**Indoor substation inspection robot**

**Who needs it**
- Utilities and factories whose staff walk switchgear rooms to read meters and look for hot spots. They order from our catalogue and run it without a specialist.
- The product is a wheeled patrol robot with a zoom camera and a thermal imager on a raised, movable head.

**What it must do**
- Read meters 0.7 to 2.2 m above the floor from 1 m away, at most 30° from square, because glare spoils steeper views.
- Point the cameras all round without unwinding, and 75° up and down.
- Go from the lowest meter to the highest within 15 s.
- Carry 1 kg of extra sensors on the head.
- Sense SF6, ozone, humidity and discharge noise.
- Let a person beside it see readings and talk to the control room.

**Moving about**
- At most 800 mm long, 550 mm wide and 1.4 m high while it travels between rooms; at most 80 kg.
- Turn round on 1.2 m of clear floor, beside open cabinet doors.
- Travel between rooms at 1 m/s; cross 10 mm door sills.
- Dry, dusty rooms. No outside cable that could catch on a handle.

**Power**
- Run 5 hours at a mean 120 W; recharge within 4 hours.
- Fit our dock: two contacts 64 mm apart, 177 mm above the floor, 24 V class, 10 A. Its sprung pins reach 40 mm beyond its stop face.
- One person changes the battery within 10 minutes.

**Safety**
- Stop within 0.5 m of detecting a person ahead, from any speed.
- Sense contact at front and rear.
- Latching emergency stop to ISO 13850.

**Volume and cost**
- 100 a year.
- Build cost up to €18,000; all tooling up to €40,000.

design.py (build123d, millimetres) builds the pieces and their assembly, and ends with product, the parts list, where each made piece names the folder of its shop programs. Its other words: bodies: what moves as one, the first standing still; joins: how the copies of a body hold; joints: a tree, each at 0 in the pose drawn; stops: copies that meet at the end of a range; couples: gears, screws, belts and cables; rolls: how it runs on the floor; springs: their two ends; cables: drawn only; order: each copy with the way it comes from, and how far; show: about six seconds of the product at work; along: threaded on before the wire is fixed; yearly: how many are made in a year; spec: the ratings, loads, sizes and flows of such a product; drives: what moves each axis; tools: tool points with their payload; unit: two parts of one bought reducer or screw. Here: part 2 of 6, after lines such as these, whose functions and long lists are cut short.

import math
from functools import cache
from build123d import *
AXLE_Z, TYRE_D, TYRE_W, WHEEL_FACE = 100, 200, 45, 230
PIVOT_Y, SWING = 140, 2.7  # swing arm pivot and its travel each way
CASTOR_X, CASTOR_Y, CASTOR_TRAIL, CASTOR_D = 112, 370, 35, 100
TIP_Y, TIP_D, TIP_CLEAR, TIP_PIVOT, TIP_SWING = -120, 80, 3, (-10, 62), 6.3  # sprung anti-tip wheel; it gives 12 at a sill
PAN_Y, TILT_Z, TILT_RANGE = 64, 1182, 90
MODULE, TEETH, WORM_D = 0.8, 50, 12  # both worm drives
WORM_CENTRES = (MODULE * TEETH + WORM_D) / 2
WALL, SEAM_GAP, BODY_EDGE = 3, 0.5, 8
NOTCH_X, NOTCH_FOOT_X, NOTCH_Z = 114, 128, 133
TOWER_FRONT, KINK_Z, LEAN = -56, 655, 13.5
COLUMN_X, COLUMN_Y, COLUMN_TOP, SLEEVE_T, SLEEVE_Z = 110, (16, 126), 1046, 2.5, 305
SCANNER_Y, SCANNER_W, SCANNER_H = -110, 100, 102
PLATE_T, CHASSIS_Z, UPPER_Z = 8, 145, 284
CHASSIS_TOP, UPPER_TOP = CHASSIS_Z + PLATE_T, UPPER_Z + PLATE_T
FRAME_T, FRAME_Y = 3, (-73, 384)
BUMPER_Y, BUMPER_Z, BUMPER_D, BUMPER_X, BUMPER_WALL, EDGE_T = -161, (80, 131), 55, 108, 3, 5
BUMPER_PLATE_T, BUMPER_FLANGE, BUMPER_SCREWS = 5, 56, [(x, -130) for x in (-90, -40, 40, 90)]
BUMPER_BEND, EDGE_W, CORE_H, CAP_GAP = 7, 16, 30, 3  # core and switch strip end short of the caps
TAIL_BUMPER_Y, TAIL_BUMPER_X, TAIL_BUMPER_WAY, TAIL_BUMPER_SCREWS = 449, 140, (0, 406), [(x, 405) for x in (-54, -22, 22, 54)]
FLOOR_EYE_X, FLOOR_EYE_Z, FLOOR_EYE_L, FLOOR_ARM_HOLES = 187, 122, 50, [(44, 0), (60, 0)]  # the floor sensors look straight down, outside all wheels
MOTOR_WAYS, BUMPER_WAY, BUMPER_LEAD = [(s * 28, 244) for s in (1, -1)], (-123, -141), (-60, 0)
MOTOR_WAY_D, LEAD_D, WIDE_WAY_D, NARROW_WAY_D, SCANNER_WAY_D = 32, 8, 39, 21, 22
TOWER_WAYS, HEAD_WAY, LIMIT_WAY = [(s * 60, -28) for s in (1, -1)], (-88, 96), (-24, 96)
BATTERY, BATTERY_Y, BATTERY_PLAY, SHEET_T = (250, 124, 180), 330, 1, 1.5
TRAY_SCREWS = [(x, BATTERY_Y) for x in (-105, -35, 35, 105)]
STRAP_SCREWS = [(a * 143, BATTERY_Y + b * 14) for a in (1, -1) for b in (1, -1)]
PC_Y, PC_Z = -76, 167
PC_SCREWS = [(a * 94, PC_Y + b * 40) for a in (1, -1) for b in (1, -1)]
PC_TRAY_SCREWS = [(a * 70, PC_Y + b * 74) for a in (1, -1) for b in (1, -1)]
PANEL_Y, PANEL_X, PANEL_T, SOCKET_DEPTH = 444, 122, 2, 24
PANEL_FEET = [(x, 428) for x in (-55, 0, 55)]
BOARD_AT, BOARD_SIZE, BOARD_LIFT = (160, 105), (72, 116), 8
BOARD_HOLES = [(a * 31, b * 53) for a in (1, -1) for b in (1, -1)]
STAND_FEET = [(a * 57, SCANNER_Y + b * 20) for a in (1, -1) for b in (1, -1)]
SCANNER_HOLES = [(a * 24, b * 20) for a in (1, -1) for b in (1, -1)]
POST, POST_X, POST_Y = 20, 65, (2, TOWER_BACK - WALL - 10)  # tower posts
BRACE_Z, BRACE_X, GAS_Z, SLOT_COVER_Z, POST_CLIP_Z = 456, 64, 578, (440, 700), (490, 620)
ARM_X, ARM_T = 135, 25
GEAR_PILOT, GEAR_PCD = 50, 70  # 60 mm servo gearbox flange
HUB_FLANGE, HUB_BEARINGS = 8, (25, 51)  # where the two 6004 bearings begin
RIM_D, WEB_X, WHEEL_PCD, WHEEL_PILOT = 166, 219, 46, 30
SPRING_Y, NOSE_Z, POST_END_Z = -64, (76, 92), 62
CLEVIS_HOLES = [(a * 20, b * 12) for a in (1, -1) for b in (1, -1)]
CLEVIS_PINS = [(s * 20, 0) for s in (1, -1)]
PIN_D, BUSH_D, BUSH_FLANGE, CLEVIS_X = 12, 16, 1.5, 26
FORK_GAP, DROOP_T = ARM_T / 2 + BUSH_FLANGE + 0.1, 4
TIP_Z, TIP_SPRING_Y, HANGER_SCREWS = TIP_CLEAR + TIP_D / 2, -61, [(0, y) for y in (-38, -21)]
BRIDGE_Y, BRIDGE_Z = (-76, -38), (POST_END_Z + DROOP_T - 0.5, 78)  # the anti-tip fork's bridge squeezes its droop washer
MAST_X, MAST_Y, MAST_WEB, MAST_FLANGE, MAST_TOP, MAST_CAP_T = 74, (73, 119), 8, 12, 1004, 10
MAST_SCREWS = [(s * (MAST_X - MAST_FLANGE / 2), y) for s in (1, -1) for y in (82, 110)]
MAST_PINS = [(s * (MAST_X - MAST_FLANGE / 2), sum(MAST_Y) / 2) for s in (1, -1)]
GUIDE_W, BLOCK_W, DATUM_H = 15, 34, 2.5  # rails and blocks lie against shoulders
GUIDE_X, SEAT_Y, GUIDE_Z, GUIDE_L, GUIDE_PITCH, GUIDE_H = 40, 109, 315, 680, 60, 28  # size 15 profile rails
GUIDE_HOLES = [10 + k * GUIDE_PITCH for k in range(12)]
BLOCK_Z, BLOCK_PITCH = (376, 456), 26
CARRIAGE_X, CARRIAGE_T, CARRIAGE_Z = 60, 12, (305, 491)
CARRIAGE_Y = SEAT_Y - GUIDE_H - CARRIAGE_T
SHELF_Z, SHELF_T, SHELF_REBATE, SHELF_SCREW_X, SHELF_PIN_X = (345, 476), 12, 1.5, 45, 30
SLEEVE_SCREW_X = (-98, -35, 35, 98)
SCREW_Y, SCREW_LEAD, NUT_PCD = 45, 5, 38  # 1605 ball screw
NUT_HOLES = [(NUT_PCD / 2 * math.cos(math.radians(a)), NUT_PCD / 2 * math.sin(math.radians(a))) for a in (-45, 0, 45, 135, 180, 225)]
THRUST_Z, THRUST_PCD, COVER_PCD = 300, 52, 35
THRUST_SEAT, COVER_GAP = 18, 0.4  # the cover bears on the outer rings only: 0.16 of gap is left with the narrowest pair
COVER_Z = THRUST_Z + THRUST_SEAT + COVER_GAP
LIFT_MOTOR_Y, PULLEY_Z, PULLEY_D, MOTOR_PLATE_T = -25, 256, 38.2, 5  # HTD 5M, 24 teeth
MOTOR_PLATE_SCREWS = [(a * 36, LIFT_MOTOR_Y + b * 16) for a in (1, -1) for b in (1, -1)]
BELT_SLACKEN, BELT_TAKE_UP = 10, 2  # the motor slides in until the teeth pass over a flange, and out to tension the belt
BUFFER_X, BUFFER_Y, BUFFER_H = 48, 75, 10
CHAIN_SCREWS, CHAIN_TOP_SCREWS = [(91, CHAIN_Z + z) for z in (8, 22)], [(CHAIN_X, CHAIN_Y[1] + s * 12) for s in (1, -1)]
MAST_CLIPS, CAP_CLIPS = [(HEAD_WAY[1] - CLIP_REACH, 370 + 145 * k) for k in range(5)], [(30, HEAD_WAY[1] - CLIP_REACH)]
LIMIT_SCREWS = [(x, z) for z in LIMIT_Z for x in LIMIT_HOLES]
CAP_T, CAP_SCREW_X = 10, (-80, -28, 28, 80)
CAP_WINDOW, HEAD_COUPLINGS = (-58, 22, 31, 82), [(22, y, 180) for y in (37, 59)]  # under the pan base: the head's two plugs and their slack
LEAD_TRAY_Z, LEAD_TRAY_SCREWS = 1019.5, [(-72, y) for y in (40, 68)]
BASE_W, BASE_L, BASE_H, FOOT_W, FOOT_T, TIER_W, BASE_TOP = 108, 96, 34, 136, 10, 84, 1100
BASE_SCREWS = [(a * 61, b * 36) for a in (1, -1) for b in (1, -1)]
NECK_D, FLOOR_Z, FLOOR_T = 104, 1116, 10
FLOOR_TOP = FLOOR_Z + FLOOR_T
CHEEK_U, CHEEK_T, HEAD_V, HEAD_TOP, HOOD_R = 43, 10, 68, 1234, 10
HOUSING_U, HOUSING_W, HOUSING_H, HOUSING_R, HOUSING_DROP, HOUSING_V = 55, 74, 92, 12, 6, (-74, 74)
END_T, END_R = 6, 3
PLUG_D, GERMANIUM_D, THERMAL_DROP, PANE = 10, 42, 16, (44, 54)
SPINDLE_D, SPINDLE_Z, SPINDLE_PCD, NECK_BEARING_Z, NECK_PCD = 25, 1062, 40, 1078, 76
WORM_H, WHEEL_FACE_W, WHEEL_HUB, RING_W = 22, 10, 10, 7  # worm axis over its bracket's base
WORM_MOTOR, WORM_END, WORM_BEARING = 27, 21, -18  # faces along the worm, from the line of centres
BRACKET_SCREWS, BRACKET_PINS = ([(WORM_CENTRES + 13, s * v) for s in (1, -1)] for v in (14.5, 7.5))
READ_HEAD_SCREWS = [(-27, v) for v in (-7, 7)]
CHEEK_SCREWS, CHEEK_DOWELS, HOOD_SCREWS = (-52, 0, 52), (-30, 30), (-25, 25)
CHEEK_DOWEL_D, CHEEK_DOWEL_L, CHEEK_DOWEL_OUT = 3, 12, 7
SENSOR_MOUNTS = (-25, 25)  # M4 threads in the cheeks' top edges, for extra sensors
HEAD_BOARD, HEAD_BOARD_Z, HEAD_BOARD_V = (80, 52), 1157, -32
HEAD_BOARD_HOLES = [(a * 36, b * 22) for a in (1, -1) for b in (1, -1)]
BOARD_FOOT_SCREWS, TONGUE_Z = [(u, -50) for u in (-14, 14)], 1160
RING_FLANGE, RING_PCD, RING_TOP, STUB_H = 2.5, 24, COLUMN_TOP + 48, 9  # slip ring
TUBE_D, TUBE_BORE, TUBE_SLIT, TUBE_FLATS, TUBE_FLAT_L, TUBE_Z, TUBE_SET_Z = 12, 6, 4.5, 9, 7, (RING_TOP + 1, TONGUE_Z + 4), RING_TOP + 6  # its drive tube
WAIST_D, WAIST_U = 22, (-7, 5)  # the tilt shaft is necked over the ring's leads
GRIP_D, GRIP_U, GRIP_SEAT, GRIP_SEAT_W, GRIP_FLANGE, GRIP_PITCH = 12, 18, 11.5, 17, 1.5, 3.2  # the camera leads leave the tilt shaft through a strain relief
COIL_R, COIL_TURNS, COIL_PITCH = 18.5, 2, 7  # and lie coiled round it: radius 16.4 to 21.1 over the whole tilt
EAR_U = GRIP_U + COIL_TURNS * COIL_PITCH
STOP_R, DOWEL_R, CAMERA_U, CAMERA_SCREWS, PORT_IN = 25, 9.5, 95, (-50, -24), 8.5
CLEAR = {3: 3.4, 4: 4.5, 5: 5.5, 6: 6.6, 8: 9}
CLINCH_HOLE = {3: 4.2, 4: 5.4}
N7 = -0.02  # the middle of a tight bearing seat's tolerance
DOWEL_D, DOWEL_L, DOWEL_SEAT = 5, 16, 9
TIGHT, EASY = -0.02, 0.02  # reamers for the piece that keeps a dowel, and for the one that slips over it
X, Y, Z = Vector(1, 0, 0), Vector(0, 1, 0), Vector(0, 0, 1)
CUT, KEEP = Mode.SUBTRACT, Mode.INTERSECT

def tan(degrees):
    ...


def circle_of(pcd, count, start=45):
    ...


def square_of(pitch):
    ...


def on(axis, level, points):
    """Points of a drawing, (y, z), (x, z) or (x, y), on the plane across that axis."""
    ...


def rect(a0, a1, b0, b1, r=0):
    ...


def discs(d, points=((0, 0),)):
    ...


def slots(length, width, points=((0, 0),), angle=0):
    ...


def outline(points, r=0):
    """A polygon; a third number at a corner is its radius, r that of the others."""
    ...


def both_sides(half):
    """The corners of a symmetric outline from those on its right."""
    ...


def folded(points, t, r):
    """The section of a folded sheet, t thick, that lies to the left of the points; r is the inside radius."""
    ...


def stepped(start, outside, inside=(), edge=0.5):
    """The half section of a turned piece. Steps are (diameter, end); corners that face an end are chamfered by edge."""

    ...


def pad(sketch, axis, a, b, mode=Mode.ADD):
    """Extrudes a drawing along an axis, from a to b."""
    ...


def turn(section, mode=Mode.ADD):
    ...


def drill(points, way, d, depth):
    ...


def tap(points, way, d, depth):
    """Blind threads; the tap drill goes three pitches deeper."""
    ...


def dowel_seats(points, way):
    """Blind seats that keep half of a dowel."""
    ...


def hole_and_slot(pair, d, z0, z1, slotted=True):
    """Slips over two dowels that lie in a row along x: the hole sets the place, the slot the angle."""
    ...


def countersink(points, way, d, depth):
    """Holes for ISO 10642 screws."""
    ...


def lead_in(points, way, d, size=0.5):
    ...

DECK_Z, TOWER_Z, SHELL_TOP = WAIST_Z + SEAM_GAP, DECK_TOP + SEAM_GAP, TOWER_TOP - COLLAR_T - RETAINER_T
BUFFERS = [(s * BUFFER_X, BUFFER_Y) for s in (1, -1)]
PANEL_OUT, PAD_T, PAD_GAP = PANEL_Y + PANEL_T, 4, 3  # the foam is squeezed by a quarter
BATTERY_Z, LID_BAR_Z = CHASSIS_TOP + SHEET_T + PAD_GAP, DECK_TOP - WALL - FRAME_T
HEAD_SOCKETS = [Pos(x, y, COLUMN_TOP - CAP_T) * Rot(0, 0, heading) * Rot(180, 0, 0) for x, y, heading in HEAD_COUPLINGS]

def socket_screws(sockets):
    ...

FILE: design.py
@cache
def make_dock_contact():
    with BuildPart() as part:
        pad(rect(-20, 20, -10, 10, 4), "z", 0, 4)
        countersink([(0, 0, 4)], -Z, 4, 4)
    return part.part


@cache
def make_battery_tray():
    y0, y1 = (BATTERY_Y + s * (BATTERY[1] / 2 + BATTERY_PLAY + SHEET_T) for s in (-1, 1))
    knee, lip = CHASSIS_TOP + 30, 12  # the lips lean out by 30 degrees and lead the pack in
    walls = [(y0 - lip * tan(30), knee + lip), (y0, knee), (y0, CHASSIS_TOP), (y1, CHASSIS_TOP), (y1, knee), (y1 + lip * tan(30), knee + lip)]
    with BuildPart() as part:
        pad(folded(walls, SHEET_T, SHEET_T), "x", -120, 120)
        drill(on("z", CHASSIS_TOP, TRAY_SCREWS), Z, CLEAR[4], SHEET_T)
    return part.part


@cache
def make_battery_strap():
    x, top = BATTERY[0] / 2 + BATTERY_PLAY, BATTERY_Z + BATTERY[2] + PAD_GAP
    with BuildPart() as part:
        pad(folded(both_sides([(x, top), (x, CHASSIS_TOP), (x + 30, CHASSIS_TOP)][::-1])[::-1], SHEET_T, SHEET_T), "y", BATTERY_Y - 24, BATTERY_Y + 24)
        drill(on("z", CHASSIS_TOP, STRAP_SCREWS), Z, CLEAR[5], SHEET_T)
    return part.part


@cache
def make_battery_pad():
    with BuildPart() as part:
        pad(rect(-115, 115, -16, 16, 2), "z", 0, PAD_T)
    return part.part


@cache
def make_computer_tray():
    under = PC_Z - SHEET_T
    steps = [(-82, CHASSIS_TOP), (-63, CHASSIS_TOP), (-63, under), (63, under), (63, CHASSIS_TOP), (82, CHASSIS_TOP)]
    with BuildPart() as part:
        pad(folded([(PC_Y + y, z) for y, z in steps], SHEET_T, SHEET_T), "x", -104, 104)
        drill(on("z", CHASSIS_TOP, PC_TRAY_SCREWS), Z, CLEAR[4], SHEET_T)
        drill(on("z", PC_Z, PC_SCREWS), -Z, CLINCH_HOLE[4], SHEET_T)
    return part.part


@cache
def make_scanner_stand():
    under = DECK_Z - PANEL_T
    with BuildPart() as part:
        pad(folded([(-66, UPPER_TOP), (-38, UPPER_TOP), (-38, under), (38, under), (38, UPPER_TOP), (66, UPPER_TOP)], PANEL_T, PANEL_T), "y", SCANNER_Y - 30, SCANNER_Y + 30)
        drill(on("z", UPPER_TOP, STAND_FEET), Z, CLEAR[4], PANEL_T)
        drill([(a, SCANNER_Y + b, DECK_Z) for a, b in SCANNER_HOLES], -Z, CLEAR[4], PANEL_T)
        drill([(0, SCANNER_Y, DECK_Z)], -Z, SCANNER_WAY_D, PANEL_T)
    return part.part


@cache
def make_bumper_plate():
    t = BUMPER_PLATE_T
    with BuildPart() as part:
        pad(folded([(BUMPER_Y + BUMPER_FLANGE, CHASSIS_Z), (BUMPER_Y, CHASSIS_Z), (BUMPER_Y, BUMPER_Z[0])], t, BUMPER_BEND), "x", -NOTCH_X, NOTCH_X)
        drill(on("z", CHASSIS_Z, BUMPER_SCREWS), -Z, CLEAR[6], t)
        drill([(BUMPER_LEAD[0], BUMPER_Y, sum(BUMPER_Z) / 2 + BUMPER_LEAD[1])], Y, LEAD_D, t)
    return part.part


@cache
def make_tail_bumper_plate():
    """Its tongue is screwed under the chassis between the castors, whose wheels swivel past under its lower edge."""
    t, front, half = BUMPER_PLATE_T, TAIL_BUMPER_Y - BUMPER_FLANGE, TAIL_BUMPER_X + BUMPER_WALL
    with BuildPart() as part:
        pad(folded([(TAIL_BUMPER_Y, BUMPER_Z[0] + 7), (TAIL_BUMPER_Y, CHASSIS_Z), (front, CHASSIS_Z)], t, BUMPER_BEND), "x", -half, half)
        for s in (1, -1):
            pad(rect(s * (CASTOR_X - 42), s * (CASTOR_X + 42), CASTOR_Y, CASTOR_Y + 51, 8), "z", CHASSIS_Z - t, CHASSIS_Z, CUT)
        drill(on("z", CHASSIS_Z, TAIL_BUMPER_SCREWS), -Z, CLEAR[6], t)
        drill(on("z", CHASSIS_Z, PANEL_FEET), -Z, 10, t)  # round the rear frame's screws
        drill(on("z", CHASSIS_Z, [TAIL_BUMPER_WAY]), -Z, LEAD_D, t)
        drill([(0, TAIL_BUMPER_Y, sum(BUMPER_Z) / 2)], -Y, LEAD_D, t)
    return part.part


def bumper_section(inset):
    """Out from the plate, and up from the bumper's middle."""
    h = (BUMPER_Z[1] - BUMPER_Z[0]) / 2
    return outline([(-inset, inset - h, 1), (inset - BUMPER_D, inset - h, 16 - inset), (inset - BUMPER_D, h - inset, 16 - inset), (-inset, h - inset, 1)])


def bumper_profile():
    return bumper_section(0) - bumper_section(BUMPER_WALL)


def core_profile():
    """A foam rib, bonded into the skin's nose and free of its walls. It bears on the switch strip, which the plate backs, trips it after 3 mm at 100 N, and then gives while the robot stops."""
    return bumper_section(BUMPER_WALL) & rect(-BUMPER_D, -BUMPER_WALL - EDGE_T, -CORE_H / 2, CORE_H / 2)


@cache
def make_bumper(half=BUMPER_X, lead=BUMPER_LEAD):
    with BuildPart() as part:
        pad(bumper_profile(), "x", -half, half)
        drill(on("y", 0, [lead]), -Y, LEAD_D, BUMPER_WALL)  # for the switch strip's lead
    return part.part


@cache
def make_bumper_core(half=BUMPER_X):
    with BuildPart() as part:
        pad(core_profile(), "x", CAP_GAP - half, half - CAP_GAP)
    return part.part


def make_tail_bumper():
    return make_bumper(TAIL_BUMPER_X, (0, 0))


def make_tail_bumper_core():
    return make_bumper_core(TAIL_BUMPER_X)


@cache
def make_bumper_cap():
    with BuildPart() as part:
        pad(bumper_section(0), "x", -1.5, 1.5)
    return part.part


@cache
def make_floor_sensor_arm():
    reach, width = FLOOR_ARM_HOLES[1][0], 22
    with BuildPart() as part:
        pad(slots(reach + width, width, [(reach / 2, 0)]), "z", 0, FRAME_T)
        drill([(0, 0, 0)], Z, 12.5, FRAME_T)  # M12 sensor
        drill(on("z", 0, FLOOR_ARM_HOLES), Z, CLEAR[4], FRAME_T)
    return part.part


def post_section():
    """20 x 20 profile with four 6 mm T-slots."""
    slot = [(3.1, 10), (3.1, 8.2), (5.5, 8.2), (5.5, 6.6), (2.9, 4), (-2.9, 4), (-5.5, 6.6), (-5.5, 8.2), (-3.1, 8.2), (-3.1, 10)]
    points, side = [], [(POST / 2, POST / 2, 1.5), *slot]
    for _ in range(4):
        points += side
        side = [(-p[1], p[0], *p[2:]) for p in side]
    return outline(points)


@cache
def make_tower_post():
    length = SHELL_TOP - UPPER_TOP
    with BuildPart() as part:
        pad(post_section(), "z", 0, length)
        drill([(0, 0, 0)], Z, 4.2, length)
        drill([(0, 0, 0)], Z, 5, 14)
        drill([(0, 0, length)], -Z, 5, 14)
    return part.part


@cache
def make_tower_brace():
    x, front, back = POST_X + POST / 2 + PANEL_T, TOWER_FRONT + WALL, POST_Y[0] + POST / 2
    with BuildPart() as part:
        pad(folded([(-x, back), (-x, front), (x, front), (x, back)], PANEL_T, PANEL_T), "z", BRACE_Z - 12, BRACE_Z + 12)
        drill([(s * BRACE_X, front, BRACE_Z) for s in (1, -1)], Y, CLINCH_HOLE[4], PANEL_T)
        drill([(x, POST_Y[0], BRACE_Z)], -X, CLEAR[4], 2 * x)
    return part.part


# ================================================================ drive module; z runs outward along the axle from the arm's inner face
FLANGE_FACE, WHEEL_OUT = WEB_X - ARM_X, WHEEL_FACE - ARM_X
KEY_AT, KEY_L, PIN_SPAN = -22, 20, 2 * CLEVIS_X + 0.2


@cache
def make_swing_arm():
    low, high = (z - AXLE_Z for z in NOSE_Z)
    corners = [(SPRING_Y - 15, low, 3), (-46, low), (-34, -35), (38, -35), (PIVOT_Y + 20, -19, 16), (PIVOT_Y + 20, 19, 16), (38, 35), (-34, 35), (-42, high), (SPRING_Y - 15, high, 3)]
    with BuildPart() as part:
        pad(outline(corners, 8), "x", -ARM_T / 2, ARM_T / 2)
        pad(slots(62, 24, [(78, 0)]), "x", -ARM_T / 2, ARM_T / 2, CUT)
        for y, d in ((0, GEAR_PILOT), (PIVOT_Y, BUSH_D)):
            drill([(ARM_T / 2, y, 0)], -X, d, ARM_T)
            for s in (1, -1):
                lead_in([(s * ARM_T / 2, y, 0)], -s * X, d)
        drill(on("x", ARM_T / 2, circle_of(GEAR_PCD, 4)), -X, CLEAR[5], ARM_T)
        drill([(0, SPRING_Y, high)], -Z, 14, high - low)
    return part.part


@cache
def make_clevis():
    top = CHASSIS_Z - AXLE_Z
    with BuildPart() as part:
        pad(rect(-CLEVIS_X, CLEVIS_X, -20, 20, 3), "z", -14, top)
        pad(rect(-FORK_GAP, FORK_GAP, -21, 21), "z", -14, top - 14, CUT)
        drill([(CLEVIS_X, 0, 0)], -X, PIN_D, 2 * CLEVIS_X)
        for s in (1, -1):
            lead_in([(s * CLEVIS_X, 0, 0)], -s * X, PIN_D)
        tap(on("z", top, CLEVIS_HOLES), -Z, 6, 14)
        hole_and_slot(CLEVIS_PINS, DOWEL_D, top - DOWEL_SEAT, top)
    return part.part


@cache
def make_anti_tip_hanger():  # its nose stops the fork's bridge
    (y, z), nose, boss = TIP_PIVOT, TIP_SPRING_Y + 16, 13
    stop = lambda at_y: z + (BRIDGE_Z[1] - z) / math.cos(math.radians(TIP_SWING)) + (y - at_y) * tan(TIP_SWING)
    corners = [(nose, CHASSIS_Z), (nose, stop(nose)), (y - boss, stop(y - boss), 7.5), (y - boss, z - boss, 12), (y + boss, z - boss, 12), (y + boss, CHASSIS_Z)]
    with BuildPart() as part:
        pad(outline(corners), "x", -ARM_T / 2, ARM_T / 2)
        drill([(ARM_T / 2, y, z)], -X, BUSH_D, ARM_T)
        for s in (1, -1):
            lead_in([(s * ARM_T / 2, y, z)], -s * X, BUSH_D)
        tap(on("z", CHASSIS_Z, HANGER_SCREWS), -Z, 6, 14)
    return part.part


@cache
def make_anti_tip_fork():
    front, back, low, top = TIP_Y - 13, TIP_PIVOT[0] + 13, TIP_Z - 12, BRIDGE_Z[1]
    with BuildPart() as part:
        pad(rect(-CLEVIS_X, CLEVIS_X, front, back, 3), "z", low, top)
        pad(rect(-FORK_GAP, FORK_GAP, front, back), "z", low, BRIDGE_Z[0], CUT)
        for gap in ((front - 10, BRIDGE_Y[0]), (BRIDGE_Y[1], back + 10)):
            pad(rect(-FORK_GAP, FORK_GAP, *gap, 9.5), "z", *BRIDGE_Z, CUT)
        pad(rect(TIP_SPRING_Y, back, low, TIP_PIVOT[1] - 12), "x", -CLEVIS_X, CLEVIS_X, CUT)
        pad(slots(17, 13, [(0, TIP_SPRING_Y - 1)], 90), "z", *BRIDGE_Z, CUT)
        for y, z in ((TIP_Y, TIP_Z), TIP_PIVOT):
            drill([(CLEVIS_X, y, z)], -X, PIN_D, 2 * CLEVIS_X)
            for s in (1, -1):
                lead_in([(s * CLEVIS_X, y, z)], -s * X, PIN_D)
    return part.part


@cache
def make_anti_tip_spring():  # 91 N at the wheel, 116 at full travel: the tyres keep two thirds of their load on a sill
    with BuildPart() as part:
        pad(discs(23) - discs(17), "z", 0, CHASSIS_Z - BRIDGE_Z[1])
    return part.part


@cache
def make_pivot_pin():
    with BuildPart() as part:
        turn(stepped(-3, [(18, 0), (PIN_D - 0.04, PIN_SPAN), (9, PIN_SPAN + 1.15), (PIN_D - 0.04, PIN_SPAN + 4)]))  # groove for a DIN 6799 clip
    return part.part


@cache
def make_pivot_bush():
    with BuildPart() as part:
        turn(stepped(-BUSH_FLANGE, [(22, 0), (BUSH_D + 0.04, 11)], [(PIN_D + 0.04, 11)], 0.4))  # the bore closes as it is pressed in
    return part.part


@cache
def make_spring_post():
    length = CHASSIS_Z - POST_END_Z
    with BuildPart() as part:
        turn(stepped(0, [(10, length - 20), (14, length)]))
        tap([(0, 0, 0)], Z, 6, 13)
        tap([(0, 0, length)], -Z, 6, 14)
    return part.part


@cache
def make_spring():
    with BuildPart() as part:
        pad(discs(20), "z", 0, CHASSIS_Z - NOSE_Z[1])
        pad(discs(15), "z", 0, CHASSIS_Z - NOSE_Z[1], CUT)
    return part.part


@cache
def make_droop_washer():
    with BuildPart() as part:
        pad(discs(24), "z", 0, DROOP_T)
        pad(discs(9.6), "z", 0, DROOP_T, CUT)  # it grips its post
    return part.part


@cache
def make_hub_housing():
    inner, outer = HUB_BEARINGS
    with BuildPart() as part:
        turn(stepped(ARM_T - 6, [(GEAR_PILOT - 0.04, ARM_T), (84, ARM_T + HUB_FLANGE), (56, outer + 14)], [(42 + N7, inner + 12), (36, outer), (42 + N7, outer + 14)]))  # 6004 seats
        drill(on("z", ARM_T, circle_of(GEAR_PCD, 4)), Z, CLEAR[5], HUB_FLANGE)
    return part.part


@cache
def make_axle():
    inner, outer = HUB_BEARINGS
    steps = [(14.97, inner - 9), (20, inner - 2), (18.4, inner), (20, outer + 12), (26, FLANGE_FACE - 8), (60, FLANGE_FACE), (WHEEL_PILOT - 0.04, FLANGE_FACE + 7)]
    with BuildPart() as part:
        turn(stepped(-38, steps))  # M20 x 1 for a KM4 locknut
        pad(slots(KEY_L, 5, [(0, KEY_AT)], 90), "y", 4.5, 8, CUT)  # DIN 6885 key seat
        drill(on("z", FLANGE_FACE, circle_of(WHEEL_PCD, 6, 0)), -Z, 6, 8)
    return part.part


@cache
def make_hub_spacer():
    length = HUB_BEARINGS[1] - HUB_BEARINGS[0] - 12
    with BuildPart() as part:
        turn(stepped(0, [(26, length)], [(20.1, length)], 0.3))
    return part.part


@cache
def make_wheel():
    face = FLANGE_FACE + 8
    with BuildPart() as part:
        turn(stepped(WHEEL_OUT - TYRE_W, [(RIM_D, WHEEL_OUT)], [(RIM_D - 12, FLANGE_FACE), (WHEEL_PILOT, face), (92, face + 1.5), (RIM_D - 14, WHEEL_OUT)]))
        countersink(on("z", face, circle_of(WHEEL_PCD, 6, 0)), -Z, 6, 8)
    return part.part


@cache
def make_tyre():
    back = WHEEL_OUT - TYRE_W + 0.5
    with BuildPart() as part:
        turn(outline([(RIM_D / 2, back), (TYRE_D / 2, back, 9), (TYRE_D / 2, WHEEL_OUT - 0.5, 9), (RIM_D / 2, WHEEL_OUT - 0.5)]))
    return part.part


# ================================================================ lift
BLOCK_SCREWS = [(s * GUIDE_X + a, z + b) for z in BLOCK_Z for s in (1, -1) for a, b in square_of(BLOCK_PITCH)]
GUIDE_SCREWS = [(s * GUIDE_X, GUIDE_Z + h) for s in (1, -1) for h in GUIDE_HOLES]
SHELF_SCREWS = [(s * SHELF_SCREW_X, z + SHELF_T / 2) for z in SHELF_Z for s in (1, -1)]
SHELF_PINS = [(SHELF_PIN_X, z + SHELF_T / 2) for z in SHELF_Z]
SLEEVE_SCREWS = [(x, z + SHELF_T / 2) for z in SHELF_Z for x in SLEEVE_SCREW_X]
CAP_SCREWS = [(x, COLUMN_TOP - CAP_T / 2 - 1) for x in CAP_SCREW_X]
INSIDE_Y, SLEEVE_LIP = (COLUMN_Y[0] + SLEEVE_T, COLUMN_Y[1] - SLEEVE_T), 92
TOP_SEAT, TOP_BEARING_Z = 26.02, MAST_TOP + 1  # the 6000 bearing floats along its seat


def mast_section(stock=0):
    """A channel with two raised seats for the rails, each with a shoulder; stock is left on these for milling."""
    inner, web, edge, crest = MAST_X - MAST_FLANGE, MAST_Y[1] - MAST_WEB, GUIDE_X + GUIDE_W / 2, SEAT_Y - DATUM_H
    seat = [(edge + 4, web), (edge + 4, crest), (edge - stock, crest), (edge - stock, SEAT_Y - stock), (GUIDE_X - 10, SEAT_Y - stock), (GUIDE_X - 10, web)]
    return outline(both_sides([(MAST_X, MAST_Y[1], 2), (MAST_X, MAST_Y[0], 1), (inner, MAST_Y[0], 1), (inner, web, 2), *seat]))


@cache
def make_mast():
    with BuildPart() as part:
        pad(mast_section(), "z", UPPER_TOP, MAST_TOP)
        drill(on("y", MAST_Y[1], GUIDE_SCREWS), -Y, 4, MAST_Y[1] - SEAT_Y)
        drill(on("y", MAST_Y[1], LIMIT_SCREWS), -Y, 3, MAST_WEB)
        drill(on("x", MAST_X, CHAIN_SCREWS), -X, 4, MAST_FLANGE)
        tap(on("z", UPPER_TOP, MAST_SCREWS), Z, 6, 19)
        tap(on("z", MAST_TOP, MAST_SCREWS), -Z, 6, 12)
        dowel_seats(on("z", UPPER_TOP, MAST_PINS), Z)
        dowel_seats(on("z", MAST_TOP, MAST_PINS), -Z)
        drill(on("x", -MAST_X, MAST_CLIPS), X, 4, MAST_FLANGE)
    return part.part


@cache
def make_mast_cap():
    top = MAST_TOP + MAST_CAP_T
    with BuildPart() as part:
        pad(outline(both_sides([(18, SCREW_Y - 20, 12), (30, MAST_Y[0] - 9, 10), (MAST_X, MAST_Y[0] - 9, 4), (MAST_X, MAST_Y[1], 2)])), "z", MAST_TOP, top)
        drill([(0, SCREW_Y, MAST_TOP)], Z, TOP_SEAT, MAST_CAP_T)
        lead_in([(0, SCREW_Y, MAST_TOP)], Z, TOP_SEAT)
        drill(on("z", top, MAST_SCREWS), -Z, CLEAR[6], MAST_CAP_T)
        hole_and_slot(MAST_PINS, DOWEL_D, MAST_TOP, top)
        drill(on("z", top, BUFFERS + CAP_CLIPS), -Z, 4, MAST_CAP_T)
        pad(slots(26, 13, [(-7, HEAD_WAY[1] + 6)]), "z", MAST_TOP, top, CUT)  # for the upper limit switch's lead and plug
    return part.part


@cache
def make_carriage():
    back = CARRIAGE_Y + CARRIAGE_T
    with BuildPart() as part:
        pad(rect(-CARRIAGE_X, CARRIAGE_X, *CARRIAGE_Z, 3), "y", CARRIAGE_Y, back)
        pad(rect(GUIDE_X + BLOCK_W / 2, CARRIAGE_X, BLOCK_Z[0] - 20, BLOCK_Z[1] + 20), "y", back, back + DATUM_H)  # the left blocks' shoulder
        for z in SHELF_Z:
            pad(rect(-CARRIAGE_X, CARRIAGE_X, z - 0.05, z + SHELF_T + 0.05), "y", CARRIAGE_Y, CARRIAGE_Y + SHELF_REBATE, CUT)
        drill(on("y", back, BLOCK_SCREWS), -Y, CLEAR[4], CARRIAGE_T)  # 26 x 26 block pattern
        countersink(on("y", back, SHELF_SCREWS), -Y, 6, CARRIAGE_T)
        drill(on("y", back, SHELF_PINS), -Y, DOWEL_D + EASY, CARRIAGE_T)
    return part.part


@cache
def make_carriage_shelf():
    front, back, reach = INSIDE_Y[0], CARRIAGE_Y + SHELF_REBATE, COLUMN_X - 5
    with BuildPart() as part:
        pad(outline(both_sides([(reach, front, 2), (reach, front + 12, 2), (CARRIAGE_X, front + 12, 12), (CARRIAGE_X, back, 2)])), "z", 0, SHELF_T)
        drill([(0, SCREW_Y, 0)], Z, 28, SHELF_T)  # 1605 ball nut
        lead_in([(0, SCREW_Y, 0)], Z, 28)
        drill([(a, SCREW_Y + b, 0) for a, b in NUT_HOLES], Z, 5, SHELF_T)
        tap([(s * SHELF_SCREW_X, back, SHELF_T / 2) for s in (1, -1)], -Y, 6, 12)
        dowel_seats([(SHELF_PIN_X, back, SHELF_T / 2)], -Y)
        tap([(x, front, SHELF_T / 2) for x in SLEEVE_SCREW_X], Y, 3, 7.5)
    return part.part


@cache
def make_thrust_housing():
    top = THRUST_Z + THRUST_SEAT
    with BuildPart() as part:
        turn(stepped(UPPER_TOP - 6, [(36, UPPER_TOP), (64, THRUST_Z), (44, top)], [(22, THRUST_Z), (28 + N7 / 2, top)]))  # M7 seat of two 7001
        drill(on("z", THRUST_Z, circle_of(THRUST_PCD, 4)), -Z, 5, THRUST_Z - UPPER_TOP)
        tap(on("z", top, circle_of(COVER_PCD, 4, 0)), -Z, 3, 7.5)
    return part.part


@cache
def make_thrust_cover():
    with BuildPart() as part:
        turn(stepped(THRUST_Z + 2 * BEARINGS["7001"][2] - COVER_Z, [(27.95, 0), (44, 4)], [(22, 4)], 0.4))
        drill(on("z", 4, circle_of(COVER_PCD, 4, 0)), -Z, CLEAR[3], 4)
    return part.part


@cache
def make_thrust_spacer():
    length = THRUST_Z - UPPER_Z + 1
    with BuildPart() as part:
        turn(stepped(0, [(16.5, length)], [(12.1, length)], 0.3))
    return part.part

@cache
def make_motor_plate():
    with BuildPart() as part:
        pad(rect(-46, 46, -26 - BELT_SLACKEN, 26 + BELT_TAKE_UP, 5), "z", 0, MOTOR_PLATE_T)
        drill([(0, 0, 0)], Z, 30.3, MOTOR_PLATE_T)  # 40 mm servo flange
        drill(on("z", 0, circle_of(46, 4)), Z, CLEAR[4], MOTOR_PLATE_T)
        middles = [(x, y - LIFT_MOTOR_Y + (BELT_TAKE_UP - BELT_SLACKEN) / 2) for x, y in MOTOR_PLATE_SCREWS]
        pad(slots(BELT_SLACKEN + BELT_TAKE_UP + CLEAR[4], CLEAR[4], middles, 90), "z", 0, MOTOR_PLATE_T, CUT)  # to fit and tension the belt
    return part.part


@cache
def make_sleeve():
    front, back = COLUMN_Y
    corners = [(-SLEEVE_LIP, back), (-COLUMN_X, back), (-COLUMN_X, front), (COLUMN_X, front), (COLUMN_X, back), (SLEEVE_LIP, back)]
    with BuildPart() as part:
        pad(folded(corners, SLEEVE_T, SLEEVE_T), "z", SLEEVE_Z, COLUMN_TOP)
        countersink(on("y", front, SLEEVE_SCREWS + CAP_SCREWS), Y, 3, SLEEVE_T)
    return part.part


@cache
def make_sleeve_back():
    with BuildPart() as part:
        pad(rect(-SLEEVE_LIP, SLEEVE_LIP, SLEEVE_Z, COLUMN_TOP), "y", INSIDE_Y[1], COLUMN_Y[1])
        countersink(on("y", COLUMN_Y[1], CAP_SCREWS), -Y, 3, SLEEVE_T)
    return part.part


@cache
def make_column_cap():
    relief, (front, back) = 0.4, INSIDE_Y  # for the sleeve's stiff corners
    x, full = COLUMN_X - SLEEVE_T - relief, max(CAP_SCREW_X) + 6
    with BuildPart() as part:
        pad(outline(both_sides([(full, front), (x, front + relief, 3), (x, back - relief, 3), (full, back)])), "z", COLUMN_TOP - CAP_T, COLUMN_TOP)
        pad(rect(*CAP_WINDOW, 8), "z", COLUMN_TOP - CAP_T, COLUMN_TOP, CUT)  # round the slip ring's flange, and for fingers to reach the plugs
        drill(socket_screws(HEAD_SOCKETS), Z, 3, CAP_T)
        tap(on("z", COLUMN_TOP - CAP_T, LEAD_TRAY_SCREWS), Z, 3, 6)
        drill([(a, PAN_Y + b, COLUMN_TOP) for a, b in BASE_SCREWS], -Z, 5, CAP_T)
        countersink(on("z", COLUMN_TOP, CHAIN_TOP_SCREWS), -Z, 4, CAP_T)
        for y, way in zip(INSIDE_Y, (Y, -Y)):
            tap(on("y", y, CAP_SCREWS), way, 3, 7.5)
    return part.part


@cache
def make_lead_tray():  # keeps the slack of the head's leads off the ball screw's end
    (left, right, front, back), top = CAP_WINDOW, COLUMN_TOP - CAP_T - SHEET_T
    with BuildPart() as part:
        pad(folded([(left - 22, top), (left - 2, top), (left - 2, LEAD_TRAY_Z), (right, LEAD_TRAY_Z)], SHEET_T, SHEET_T), "y", front + 2, back + 2)
        drill(on("z", top, LEAD_TRAY_SCREWS), Z, CLEAR[3], SHEET_T)
    return part.part


# ================================================================ pan-tilt head
PAN_WORM_Z, TILT_WORM_U, HOOD_IN = FLOOR_TOP + WORM_H, WORM_H - CHEEK_U, HEAD_V - SHEET_T
WHEEL_TOP, WORM_LEAD, FLAT = WHEEL_FACE_W / 2, math.pi * MODULE, SPINDLE_D / 2 - 0.5
SET_SCREW_Z, WORM_SET_Z, SHAFT_END = -(WHEEL_FACE_W + WHEEL_HUB) / 2, WORM_END - 3.5, HOUSING_U + 2
LEAD_ANGLE, BACKLASH = math.degrees(math.atan(MODULE / WORM_D)), 0.08
HOUSING_MID = (HOUSING_U + HOUSING_W / 2, -HOUSING_DROP)
PORTS = [(a * (HOUSING_W / 2 - PORT_IN), b * (HOUSING_H / 2 - PORT_IN)) for a in (1, -1) for b in (1, -1)]
FLOOR_MID = FLOOR_Z + FLOOR_T / 2
CHEEK_PINS = [(v, FLOOR_MID - TILT_Z) for v in CHEEK_DOWELS]


@cache
def make_pan_base():
    top = BASE_TOP - COLUMN_TOP
    with BuildPart() as part:
        pad(rect(-FOOT_W / 2, FOOT_W / 2, -BASE_L / 2, BASE_L / 2, 4), "z", 0, FOOT_T)
        pad(rect(-BASE_W / 2, BASE_W / 2, -BASE_L / 2, BASE_L / 2, 5), "z", FOOT_T, BASE_H)
        pad(rect(-TIER_W / 2, TIER_W / 2, -BASE_L / 2, BASE_L / 2) & discs(NECK_D), "z", BASE_H, top)  # the tilted housings pass its corners
        floor = SPINDLE_Z - COLUMN_TOP
        for d, z in ((62, top - 8), (56, floor), (SPINDLE_D, floor - 6.5), (16, 0)):  # seal, spindle flange, pilot, slip ring
            drill([(0, 0, top)], -Z, d, top - z)
        lead_in([(0, 0, top)], -Z, 62)
        drill(on("z", floor, circle_of(SPINDLE_PCD, 4)), -Z, 4, floor)
        tap(on("z", 0, circle_of(RING_PCD, 3, 0)), Z, 3, 6.5)
        drill(on("z", FOOT_T, BASE_SCREWS), -Z, CLEAR[5], FOOT_T)
    return part.part


@cache
def make_pan_spindle():
    seat = PAN_WORM_Z + WHEEL_TOP
    steps = [(SPINDLE_D - 0.04, SPINDLE_Z), (52, SPINDLE_Z + 6), (28.5, NECK_BEARING_Z), (SPINDLE_D, seat - 2), (23.4, seat), (SPINDLE_D, seat + 6)]
    with BuildPart() as part:
        turn(stepped(SPINDLE_Z - 6, steps, [(16, seat + 6)]))  # M25 x 1 for the locknut
        drill(on("z", SPINDLE_Z, circle_of(SPINDLE_PCD, 4)), Z, CLEAR[4], 6)
        pad(rect(-15, -FLAT, -8, 8), "z", PAN_WORM_Z + SET_SCREW_Z - 4, PAN_WORM_Z + SET_SCREW_Z + 4, CUT)
    return part.part


@cache
def make_pan_spacer():
    length = FLOOR_TOP - NECK_BEARING_Z - 14
    with BuildPart() as part:
        turn(stepped(0, [(28.5, length)], [(SPINDLE_D + 0.1, length)], 0.3))
    return part.part


@cache
def make_pan_neck():
    low = NECK_BEARING_Z - 1
    with BuildPart() as part:
        turn(stepped(low, [(48, BASE_TOP + 1), (NECK_D, FLOOR_Z), (43.96, FLOOR_TOP)], [(37 + N7, NECK_BEARING_Z + 7), (32, FLOOR_TOP - 7), (37 + N7, FLOOR_TOP)]))  # 6805 seats
        tap(on("z", FLOOR_Z, circle_of(NECK_PCD, 4)), -Z, 4, 8)
    return part.part


@cache
def make_head_floor():
    with BuildPart() as part:
        pad(rect(-CHEEK_U, CHEEK_U, -HOOD_IN, HOOD_IN), "z", FLOOR_Z, FLOOR_TOP)
        drill([(0, 0, FLOOR_Z)], Z, 44, FLOOR_T)
        lead_in([(0, 0, FLOOR_Z)], Z, 44)
        countersink(on("z", FLOOR_TOP, circle_of(NECK_PCD, 4)), -Z, 4, FLOOR_T)
        drill(on("z", FLOOR_TOP, BRACKET_SCREWS + READ_HEAD_SCREWS + BOARD_FOOT_SCREWS), -Z, 3, FLOOR_T)
        drill(on("z", FLOOR_TOP, BRACKET_PINS), -Z, 3 + TIGHT, FLOOR_T)
        for s in (1, -1):
            tap([(s * CHEEK_U, v, FLOOR_MID) for v in CHEEK_SCREWS], -s * X, 3, 7.5)
            drill([(s * CHEEK_U, v, FLOOR_MID) for v in CHEEK_DOWELS], -s * X, CHEEK_DOWEL_D + TIGHT, CHEEK_DOWEL_L - CHEEK_DOWEL_OUT + 1)
            tap([(u, s * HOOD_IN, FLOOR_MID) for u in HOOD_SCREWS], -s * Y, 3, 8)
    return part.part


@cache
def make_head_cheek():
    """About the tilt axis; z runs outward from the inner face."""
    low, high, row = FLOOR_Z - TILT_Z, HEAD_TOP - SHEET_T - TILT_Z, FLOOR_MID - TILT_Z
    with BuildPart() as part:
        pad(outline(both_sides([(HOOD_IN, low), (HOOD_IN, high, HOOD_R + 0.5)])), "z", 0, CHEEK_T)
        for s in (1, -1):  # pockets, the lower for the pan motor
            pad(rect(s * 18.5, s * 63, FLOOR_TOP - TILT_Z, -10, 3.2), "z", 0, 5, CUT)
            pad(rect(s * 33, s * 61, -5, high - 6, 6), "z", 0, 5, CUT)
        drill([(0, 0, 0)], Z, 37 + N7, 7)  # 6805 seat
        drill([(0, 0, 0)], Z, 32, CHEEK_T)  # seal seat
        lead_in([(0, 0, 0)], Z, 37 + N7)
        tap([(v, u, 0) for u, v in BRACKET_SCREWS + READ_HEAD_SCREWS], Z, 3, 6)
        drill([(v, u, 0) for u, v in BRACKET_PINS], Z, 3 + TIGHT, 6)
        countersink([(v, row, CHEEK_T) for v in CHEEK_SCREWS], -Z, 3, CHEEK_T)
        hole_and_slot(CHEEK_PINS, CHEEK_DOWEL_D, 0, CHEEK_T)
        tap([(v, high, CHEEK_T / 2) for v in SENSOR_MOUNTS], -Y, 4, 8)
        with BuildSketch(Plane.XY.offset(CHEEK_T)):  # the tilt stop's groove
            SlotArc(CenterArc((0, 0), STOP_R, 89 - TILT_RANGE, 2 * TILT_RANGE + 2, mode=Mode.PRIVATE), 5.5)
        extrude(amount=-3, mode=CUT)
    return part.part


@cache
def make_head_hood():
    with BuildPart() as part:
        pad(folded([(HEAD_V, FLOOR_Z), (HEAD_V, HEAD_TOP), (-HEAD_V, HEAD_TOP), (-HEAD_V, FLOOR_Z)], SHEET_T, HOOD_R), "x", -CHEEK_U - CHEEK_T, CHEEK_U + CHEEK_T)
        drill([(u, -HEAD_V, FLOOR_MID) for u in HOOD_SCREWS], Y, CLEAR[3], 2 * HEAD_V)
        drill([(s * (CHEEK_U + CHEEK_T / 2), v, HEAD_TOP) for s in (1, -1) for v in SENSOR_MOUNTS], -Z, CLEAR[4], SHEET_T)
    return part.part


@cache
def make_board_bracket():
    back, top = HEAD_BOARD_V + SHEET_T, HEAD_BOARD_Z + HEAD_BOARD[1] / 2 + 2
    with BuildPart() as part:
        pad(folded([(-58, FLOOR_TOP), (back, FLOOR_TOP), (back, top)], SHEET_T, SHEET_T), "x", -42, 42)
        pad(rect(-28, 28, TONGUE_Z - 4, top + 4, 2), "y", HEAD_BOARD_V, back, CUT)
        pad(rect(-31, 31, HEAD_BOARD_Z - 22, HEAD_BOARD_Z - 9, 3), "y", HEAD_BOARD_V, back, CUT)
        crown = TILT_Z + COIL_R + 11
        pad(outline([(28, top), (42, top), (42, crown, 4), (EAR_U - 11, crown, 4), (EAR_U - 11, top + 7, 4)]), "y", HEAD_BOARD_V, back)  # an ear holds the camera leads
        drill([(EAR_U, back, TILT_Z + COIL_R)], -Y, GRIP_D, SHEET_T)
        pad(folded([(back, TONGUE_Z - 4), (back, TONGUE_Z), (7, TONGUE_Z)], SHEET_T, SHEET_T), "x", -9, 9)  # a fork that turns the slip ring's drive tube
        pad(rect(-TUBE_FLATS / 2 - 0.2, TUBE_FLATS / 2 + 0.2, -14, 12, 3), "z", TONGUE_Z, TONGUE_Z + SHEET_T, CUT)
        drill([(a, back, HEAD_BOARD_Z + b) for a, b in HEAD_BOARD_HOLES], -Y, CLINCH_HOLE[3], SHEET_T)
        drill(on("z", FLOOR_TOP, BOARD_FOOT_SCREWS), Z, CLEAR[3], SHEET_T)
    return part.part


@cache
def make_worm_bracket():
    """About the wheel's middle; x points at the worm, y along it."""
    x, wall = WORM_CENTRES, WORM_MOTOR - 5
    with BuildPart() as part:
        pad(rect(x - 8.5, CHEEK_U, WORM_BEARING - 7, wall), "z", -WORM_H, 3.5 - WORM_H)
        pad(rect(x - 21, x + 21, wall, WORM_MOTOR), "z", -WORM_H, 21)
        pad(rect(x - 11, x + 12.5, WORM_BEARING - 7, WORM_BEARING), "z", -WORM_H, 12)
        pad(rect(x - 8.5, x + 12, WORM_BEARING, wall) - rect(x + 7, x + 30, WORM_BEARING, wall, 5.2), "z", -WORM_H, -11)  # rib against the worm's thrust
        drill([(x, WORM_MOTOR, 0)], -Y, 22, 5)  # NEMA 17 pilot
        lead_in([(x, WORM_MOTOR, 0)], -Y, 22)
        drill([(x + a, WORM_MOTOR, b) for a, b in square_of(31)], -Y, CLEAR[3], 5)
        drill([(x, WORM_BEARING, 0)], -Y, 16 + N7 / 2, 5)  # 625 seat
        drill([(x, WORM_BEARING, 0)], -Y, 12, 7)
        drill(on("z", -WORM_H, BRACKET_SCREWS), Z, CLEAR[3], 3.5)
        drill(on("z", -WORM_H, BRACKET_PINS), Z, 3 + EASY, 3.5)
    return part.part


WORM_TIP, WORM_ROOT, WORM_HALF = WORM_D + 2 * MODULE, WORM_D - 2.5 * MODULE, 10
WORM_NECK, WORM_BORE, WORM_BORE_L = WORM_ROOT - 0.4, 5, 16  # NEMA 17 shaft
JOURNAL_D, JOURNAL_L, RELIEF_D, RELIEF_W = 5, 5, 4.6, 1.1  # 625 bearing, and the run-out of the grinding wheel
WORM_GAP = WORM_LEAD / 2 - 2.5 * MODULE * tan(20)  # width of the groove's floor


def worm_blank(allowance=0):
    """The thread's ends are chamfered down to its root, so that it leaves no feather edge. The allowance is ground off the journal."""
    steps = [(JOURNAL_D + 2 * allowance, WORM_BEARING - RELIEF_W), (RELIEF_D, WORM_BEARING), (8, WORM_BEARING + 2), (WORM_NECK, WORM_HALF + 4), (WORM_TIP, WORM_END)]
    half = [(1, WORM_HALF), (WORM_NECK / 2, WORM_HALF), (WORM_TIP / 2, WORM_HALF - (WORM_TIP - WORM_NECK) / 2)]
    return stepped(WORM_BEARING - JOURNAL_L, steps, edge=0.3) + outline(half + [(r, -z) for r, z in half[::-1]])


@cache
def make_worm():
    depth = (WORM_TIP - WORM_ROOT) / 2 + 0.2
    mouth = WORM_GAP / 2 + depth * tan(20)
    groove = Plane.XZ * outline([(WORM_ROOT / 2, -WORM_GAP / 2), (WORM_ROOT / 2 + depth, -mouth), (WORM_ROOT / 2 + depth, mouth), (WORM_ROOT / 2, WORM_GAP / 2)])
    with BuildPart() as one_turn:
        sweep(groove, Edge.make_helix(WORM_LEAD, WORM_LEAD, WORM_D / 2), is_frenet=True)
    with BuildPart() as part:
        turn(worm_blank())
        for k in range(-5, 5):
            add(Pos(0, 0, k * WORM_LEAD) * one_turn.part, mode=CUT, clean=False)
        drill([(0, 0, WORM_END)], -Z, WORM_BORE, WORM_BORE_L)
        drill([(0, 0, WORM_SET_Z)], X, 3, WORM_TIP / 2)
    return part.part


THROAT, THROAT_R = 0.1, WORM_D / 2 - MODULE  # the throat is only as deep as the finishing hob plunges
WHEEL_D = MODULE * (TEETH + 2) + 2 * THROAT
BEARING_BAND = round(2 * math.sqrt(WORM_D * (THROAT + BACKLASH / 2 / tan(20))), 1)  # where the flanks are hollowed to the worm's shape


def tooth_gap(z):
    """The involute gap on +x: finished in the wheel's middle, elsewhere as it is roughed."""
    pitch_r, (shift, backlash) = MODULE * TEETH / 2, (THROAT, 0) if z else (0, BACKLASH)
    base = pitch_r * math.cos(math.radians(20))
    involute = lambda r: math.sqrt(r * r / base**2 - 1) - math.acos(base / r)
    half = lambda r: (WORM_LEAD / 4 + backlash / 2 - shift * tan(20)) / pitch_r + involute(r) - involute(pitch_r)
    point = lambda r, side: tuple(r * f(z * tan(LEAD_ANGLE) / pitch_r + side * half(r)) for f in (math.cos, math.sin))
    radii = [pitch_r + shift + k * 1.25 * MODULE for k in (-1, 0, 1.3)]
    with BuildSketch(Plane.XY.offset(z)) as sketch:
        with BuildLine():
            for side in (1, -1):
                ThreePointArc(*(point(r, side) for r in radii))
            for r in radii[::2]:
                Line(point(r, 1), point(r, -1))
        make_face()
    return sketch.sketch


def wheel_blank():
    return stepped(-WHEEL_TOP - WHEEL_HUB, [(33, -WHEEL_TOP), (WHEEL_D, WHEEL_TOP)], [(SPINDLE_D + 0.02, WHEEL_TOP)], 0.3)


@cache
def make_worm_wheel():
    """Throated, so that the worm bears along a line 3.2 long: at 3 N m 310 MPa on two teeth, 435 on one. It runs in grease inside the sealed head."""
    band, face = BEARING_BAND / 2, WHEEL_TOP + 0.5
    with BuildPart() as gap:
        for levels in ((-face, -band), (-band, 0, band), (band, face)):
            loft([tooth_gap(z) for z in levels])
    with BuildPart() as part:
        turn(wheel_blank() - discs(2 * THROAT_R, [(WORM_CENTRES, 0)]))
        with PolarLocations(0, TEETH):
            add(gap.part, mode=CUT)
        drill([(0, 0, SET_SCREW_Z)], -X, 4, 17)
    return part.part


@cache
def make_drive_tube():
    """Turns the slip ring's rotor. The leads are laid in through the slit with their plugs on, and bend out through it at the top."""
    with BuildPart() as part:
        pad(discs(TUBE_D) - discs(TUBE_BORE), "z", *TUBE_Z)
        pad(rect(-TUBE_SLIT / 2, TUBE_SLIT / 2, -TUBE_D, 0), "z", *TUBE_Z, CUT)
        for s in (1, -1):
            pad(rect(s * TUBE_FLATS / 2, s * TUBE_D, -TUBE_D, TUBE_D), "z", TUBE_Z[1] - TUBE_FLAT_L, TUBE_Z[1], CUT)
        drill([(0, 0, TUBE_SET_Z)], Y, 3, TUBE_D / 2)
    return part.part


@cache
def make_tilt_shaft():
    """z along the tilt axis, x up."""
    flat = TILT_WORM_U + SET_SCREW_Z
    with BuildPart() as part:
        turn(stepped(-SHAFT_END, [(SPINDLE_D, TILT_WORM_U + WHEEL_TOP), (28.5, CHEEK_U), (SPINDLE_D, SHAFT_END)], edge=0.4))
        turn(rect(WAIST_D / 2, SPINDLE_D, *WAIST_U), CUT)
        drill([(0, 0, SHAFT_END)], -Z, 11, 2 * SHAFT_END)
        for s in (1, -1):
            drill([(0, 0, s * SHAFT_END)], -s * Z, 12, 13)  # M12 x 1
            drill([(s * DOWEL_R, 0, s * SHAFT_END)], -s * Z, 3 + TIGHT, 6)
        pad(rect(GRIP_SEAT, 15, -10, 10), "z", GRIP_U - GRIP_SEAT_W / 2, GRIP_U + GRIP_SEAT_W / 2, CUT)
        drill([(GRIP_SEAT, 0, GRIP_U)], -X, GRIP_D, GRIP_SEAT)  # for the camera leads' strain relief
        pad(rect(-15, -FLAT, -8, 8), "z", flat - 4, flat + 4, CUT)
    return part.part


def housing_section():
    """The extrusion about its middle: a thick wall toward the shaft, and a screw port in each corner."""
    w, h, boss = HOUSING_W / 2, HOUSING_H / 2, 13
    right = [(w - boss, 3 - h, 1), (w - boss, boss - h, 4), (w - 3, boss - h, 1), (w - 3, h - boss, 1), (w - boss, h - boss, 4), (w - boss, h - 3, 1)]
    room = outline([(max(p[0], 6 - w), *p[1:]) for p in both_sides(right)])
    return rect(-w, w, -h, h, HOUSING_R) - room - discs(3.3, PORTS)


def housing(under):
    """About the tilt axis, on the left side; under says which wall carries the camera."""
    outer = HOUSING_U + HOUSING_W
    pad(Pos(*HOUSING_MID) * housing_section(), "y", *HOUSING_V)
    for v, way in zip(HOUSING_V, (Y, -Y)):
        drill([(HOUSING_MID[0] + a, v, HOUSING_MID[1] + b) for a, b in PORTS], way, 4, 12)
    for d, depth in ((SPINDLE_D + 0.04, SHAFT_END - HOUSING_U), (12.5, 6)):
        drill([(HOUSING_U, 0, 0)], X, d, depth)
    lead_in([(HOUSING_U, 0, 0)], X, SPINDLE_D + 0.04, 0.4)
    drill([(HOUSING_U, 0, DOWEL_R)], X, 3, 6)
    drill([(outer, 0, 0)], -X, PLUG_D, 3)
    countersink([(CAMERA_U, v, HOUSING_MID[1] + under * HOUSING_H / 2) for v in CAMERA_SCREWS], -under * Z, 3, 3)


@cache
def make_thermal_housing():
    with BuildPart() as part:
        housing(-1)
        drill([(HOUSING_U, 0, STOP_R)], X, 4 + TIGHT, 6)  # for the tilt stop's pin
    return part.part


@cache
def make_camera_housing():
    with BuildPart() as part:
        housing(1)
    return part.part


def end_plate():
    with BuildPart() as part:
        pad(rect(-HOUSING_W / 2, HOUSING_W / 2, -HOUSING_H / 2, HOUSING_H / 2, HOUSING_R), "z", 0, END_T)
        fillet(part.faces().sort_by(Axis.Z)[-1].edges(), END_R)
        countersink(on("z", END_T, PORTS), -Z, 4, END_T)
    return part.part


@cache
def make_housing_cap():
    with BuildPart() as part:
        add(end_plate())
        pad(rect(-23, 23, -32, 32, 6), "z", 0, 3, CUT)
    return part.part


THERMAL_EYE = (CAMERA_U - HOUSING_MID[0], HOUSING_DROP - THERMAL_DROP)


@cache
def make_thermal_bezel():
    with BuildPart() as part:
        add(end_plate())
        drill([(*THERMAL_EYE, 0)], Z, GERMANIUM_D, END_T)
        drill([(*THERMAL_EYE, 0)], Z, GERMANIUM_D + 7, 3)  # the window's seat
    return part.part


@cache
def make_camera_bezel():
    w, h = PANE[0] / 2, PANE[1] / 2
    with BuildPart() as part:
        add(end_plate())
        pad(rect(-w, w, -h, h, 6), "z", 0, END_T, CUT)
        pad(rect(-w - 4, w + 4, -h - 4, h + 4, 8), "z", 0, 3, CUT)  # the window's seat
    return part.part


def bare_board(size, holes):
    pad(rect(-size[0] / 2, size[0] / 2, -size[1] / 2, size[1] / 2), "z", 0, 1.6)
    drill(on("z", 0, holes), Z, 3.2, 1.6)


@cache
def make_controller_board():
    with BuildPart() as part:
        bare_board(BOARD_SIZE, BOARD_HOLES)
    return part.part


@cache
def make_head_board():
    with BuildPart() as part:
        bare_board(HEAD_BOARD, HEAD_BOARD_HOLES)
    return part.part


# ================================================================ standard parts
def hexagon(across_flats):
    with BuildSketch() as sketch:
        RegularPolygon(across_flats / 2, 6, major_radius=False)
    return sketch.sketch


@cache
def make_screw(name):
    """ISO 4762, 7380, 10642 and 4026; the shank points to -z."""
    kind, size = name.split(" M")
    d, length = map(int, size.split("x"))
    r, tip = d / 2, 0.12 * d
    cap, button = {3: 2.75, 4: 3.5, 5: 4.25, 6: 5}[d], {3: 2.85, 4: 3.8, 5: 4.75, 6: 5.25}[d]
    head, key = {
        "ISO4762": ([(r, 0), (cap, 0), (cap, 0.9 * d), (cap - 0.1 * d, d)], {3: 2.5, 4: 3, 5: 4, 6: 5}[d]),
        "ISO7380": ([(r, 0), (button, 0), (button, 0.08 * d), (0.75 * button, 0.37 * d), (0.5 * button, 0.55 * d)], {3: 2, 4: 2.5, 5: 3, 6: 4}[d]),
        "ISO10642": ([(r, -0.62 * d), (1.12 * d, 0)], {3: 2, 4: 2.5, 5: 3, 6: 4}[d]),
        "ISO4026": ([(r, 0)], d / 2),
    }[kind]
    top = head[-1][1]
    with BuildPart() as part:
        turn(outline([(0, -length), (r - tip, -length), (r, tip - length), *head, (0, top)]))
        pad(hexagon(key), "z", top - 0.35 * d, top, CUT)
    return part.part


@cache
def make_ring(outside, bore, height):
    """Washers, seals, spacers and inserts."""
    with BuildPart() as part:
        pad(discs(outside), "z", 0, height)
        pad(discs(bore), "z", 0, height, CUT)
    return part.part


@cache
def make_nut(d, across_flats, height):
    with BuildPart() as part:
        pad(hexagon(across_flats), "z", 0, height)
        drill([(0, 0, 0)], Z, d, height)
    return part.part


@cache
def make_stop_nut():
    """ISO 10511 M4, with a nylon insert."""
    with BuildPart() as part:
        add(make_nut(4, 7, 3.2))
        turn(stepped(3.2, [(6.6, 5)], [(4, 5)], 0))
    return part.part


@cache
def make_ring_terminal():
    """Its barrel points to +x."""
    with BuildPart() as part:
        pad(discs(8) + rect(0, 8, -2, 2), "z", 0, 0.8)
        pad(discs(5, [(0, 2.8)]), "x", 7, 17)
        drill([(0, 0, 0)], Z, 4.3, 0.8)
    return part.part


@cache
def make_locknut(d, outside, height, face):
    with BuildPart() as part:
        turn(stepped(0, [(outside, height - 1), (face, height)] if face < outside else [(outside, height)], [(d, height)], 0))
        with PolarLocations(outside / 2, 4, 45):
            Box(3, 4, 2 * height, mode=CUT)
    return part.part


@cache
def make_clinch_nut():
    with BuildPart() as part:
        turn(stepped(-0.9, [(CLINCH_HOLE[4], 0), (7.9, 2)], [(4, 2)], 0))
    return part.part


@cache
def make_insert():
    with BuildPart() as part:
        turn(stepped(-8, [(5, 0)], [(4, 0)], 0))
    return part.part


@cache
def make_dowel(d, length):
    with BuildPart() as part:
        turn(stepped(0, [(d, length)], edge=0.3))
    return part.part


BEARINGS = {"6004": (20, 42, 12), "6805": (25, 37, 7), "6000": (10, 26, 8), "625": (5, 16, 5), "7001": (12, 28, 8)}


@cache
def make_bearing(number, ring):
    d, outside, width = BEARINGS[number]
    parting = round(d + 0.318 * (outside - d), 1)
    with BuildPart() as part:
        turn(stepped(0, [(parting, width)], [(d, width)], 0) if ring == "inner" else stepped(0, [(outside, width)], [(parting + 0.6, width)], 0.3))
    return part.part


@cache
def make_e_clip():
    with BuildPart() as part:
        add(make_ring(18.5, 9, 1.1))
        pad(rect(0, 10, -3.8, 3.8), "z", 0, 1.1, CUT)
    return part.part


@cache
def make_foot():
    with BuildPart() as part:
        turn(outline([(0, -4), (6.7, -4), (8, 0), (0, 0)]))
    return part.part


@cache
def make_key():
    with BuildPart() as part:
        pad(slots(KEY_L, 5, [(0, KEY_AT)], 90), "y", 4.5, 9.5)
    return part.part


@cache
def make_t_nut():
    """Its origin lies on the post's face; z points out of the slot."""
    with BuildPart() as part:
        pad(outline(both_sides([(2.9, -0.4), (2.9, -1.8), (5, -1.8), (5, -3.4), (3.1, -5.2)])), "y", -5, 5)
        drill([(0, 0, 0)], -Z, 4, 6)
    return part.part


@cache
def make_board_standoff():
    with BuildPart() as part:
        pad(hexagon(5.5), "z", 0, BOARD_LIFT)
        pad(discs(3), "z", -6, 0)
        drill([(0, 0, BOARD_LIFT)], -Z, 3, 6)
    return part.part


@cache
def make_buffer():
    with BuildPart() as part:
        turn(stepped(-7, [(4, 0), (15, BUFFER_H)]))
    return part.part


@cache
def make_hollow_screw():
    with BuildPart() as part:
        turn(stepped(-14, [(12, 0), (18, 3.5)]))
        pad(hexagon(8), "z", -14, 3.5, CUT)
    return part.part


@cache
def make_grommet(hole, plate, bore=None):
    with BuildPart() as part:
        turn(stepped(-plate, [(hole, 0), (hole + 4, 1.5)], [(bore or hole - 3, 1.5)], 0.4))
    return part.part


@cache
def make_strain_relief():
    """Split, so that it closes round two leads that have their plugs on."""
    with BuildPart() as part:
        turn(stepped(-4, [(GRIP_D, 0), (GRIP_D + 3, GRIP_FLANGE)], edge=0.4))
        pad(slots(GRIP_PITCH + 3, 3), "z", -4, GRIP_FLANGE, CUT)
    return part.part
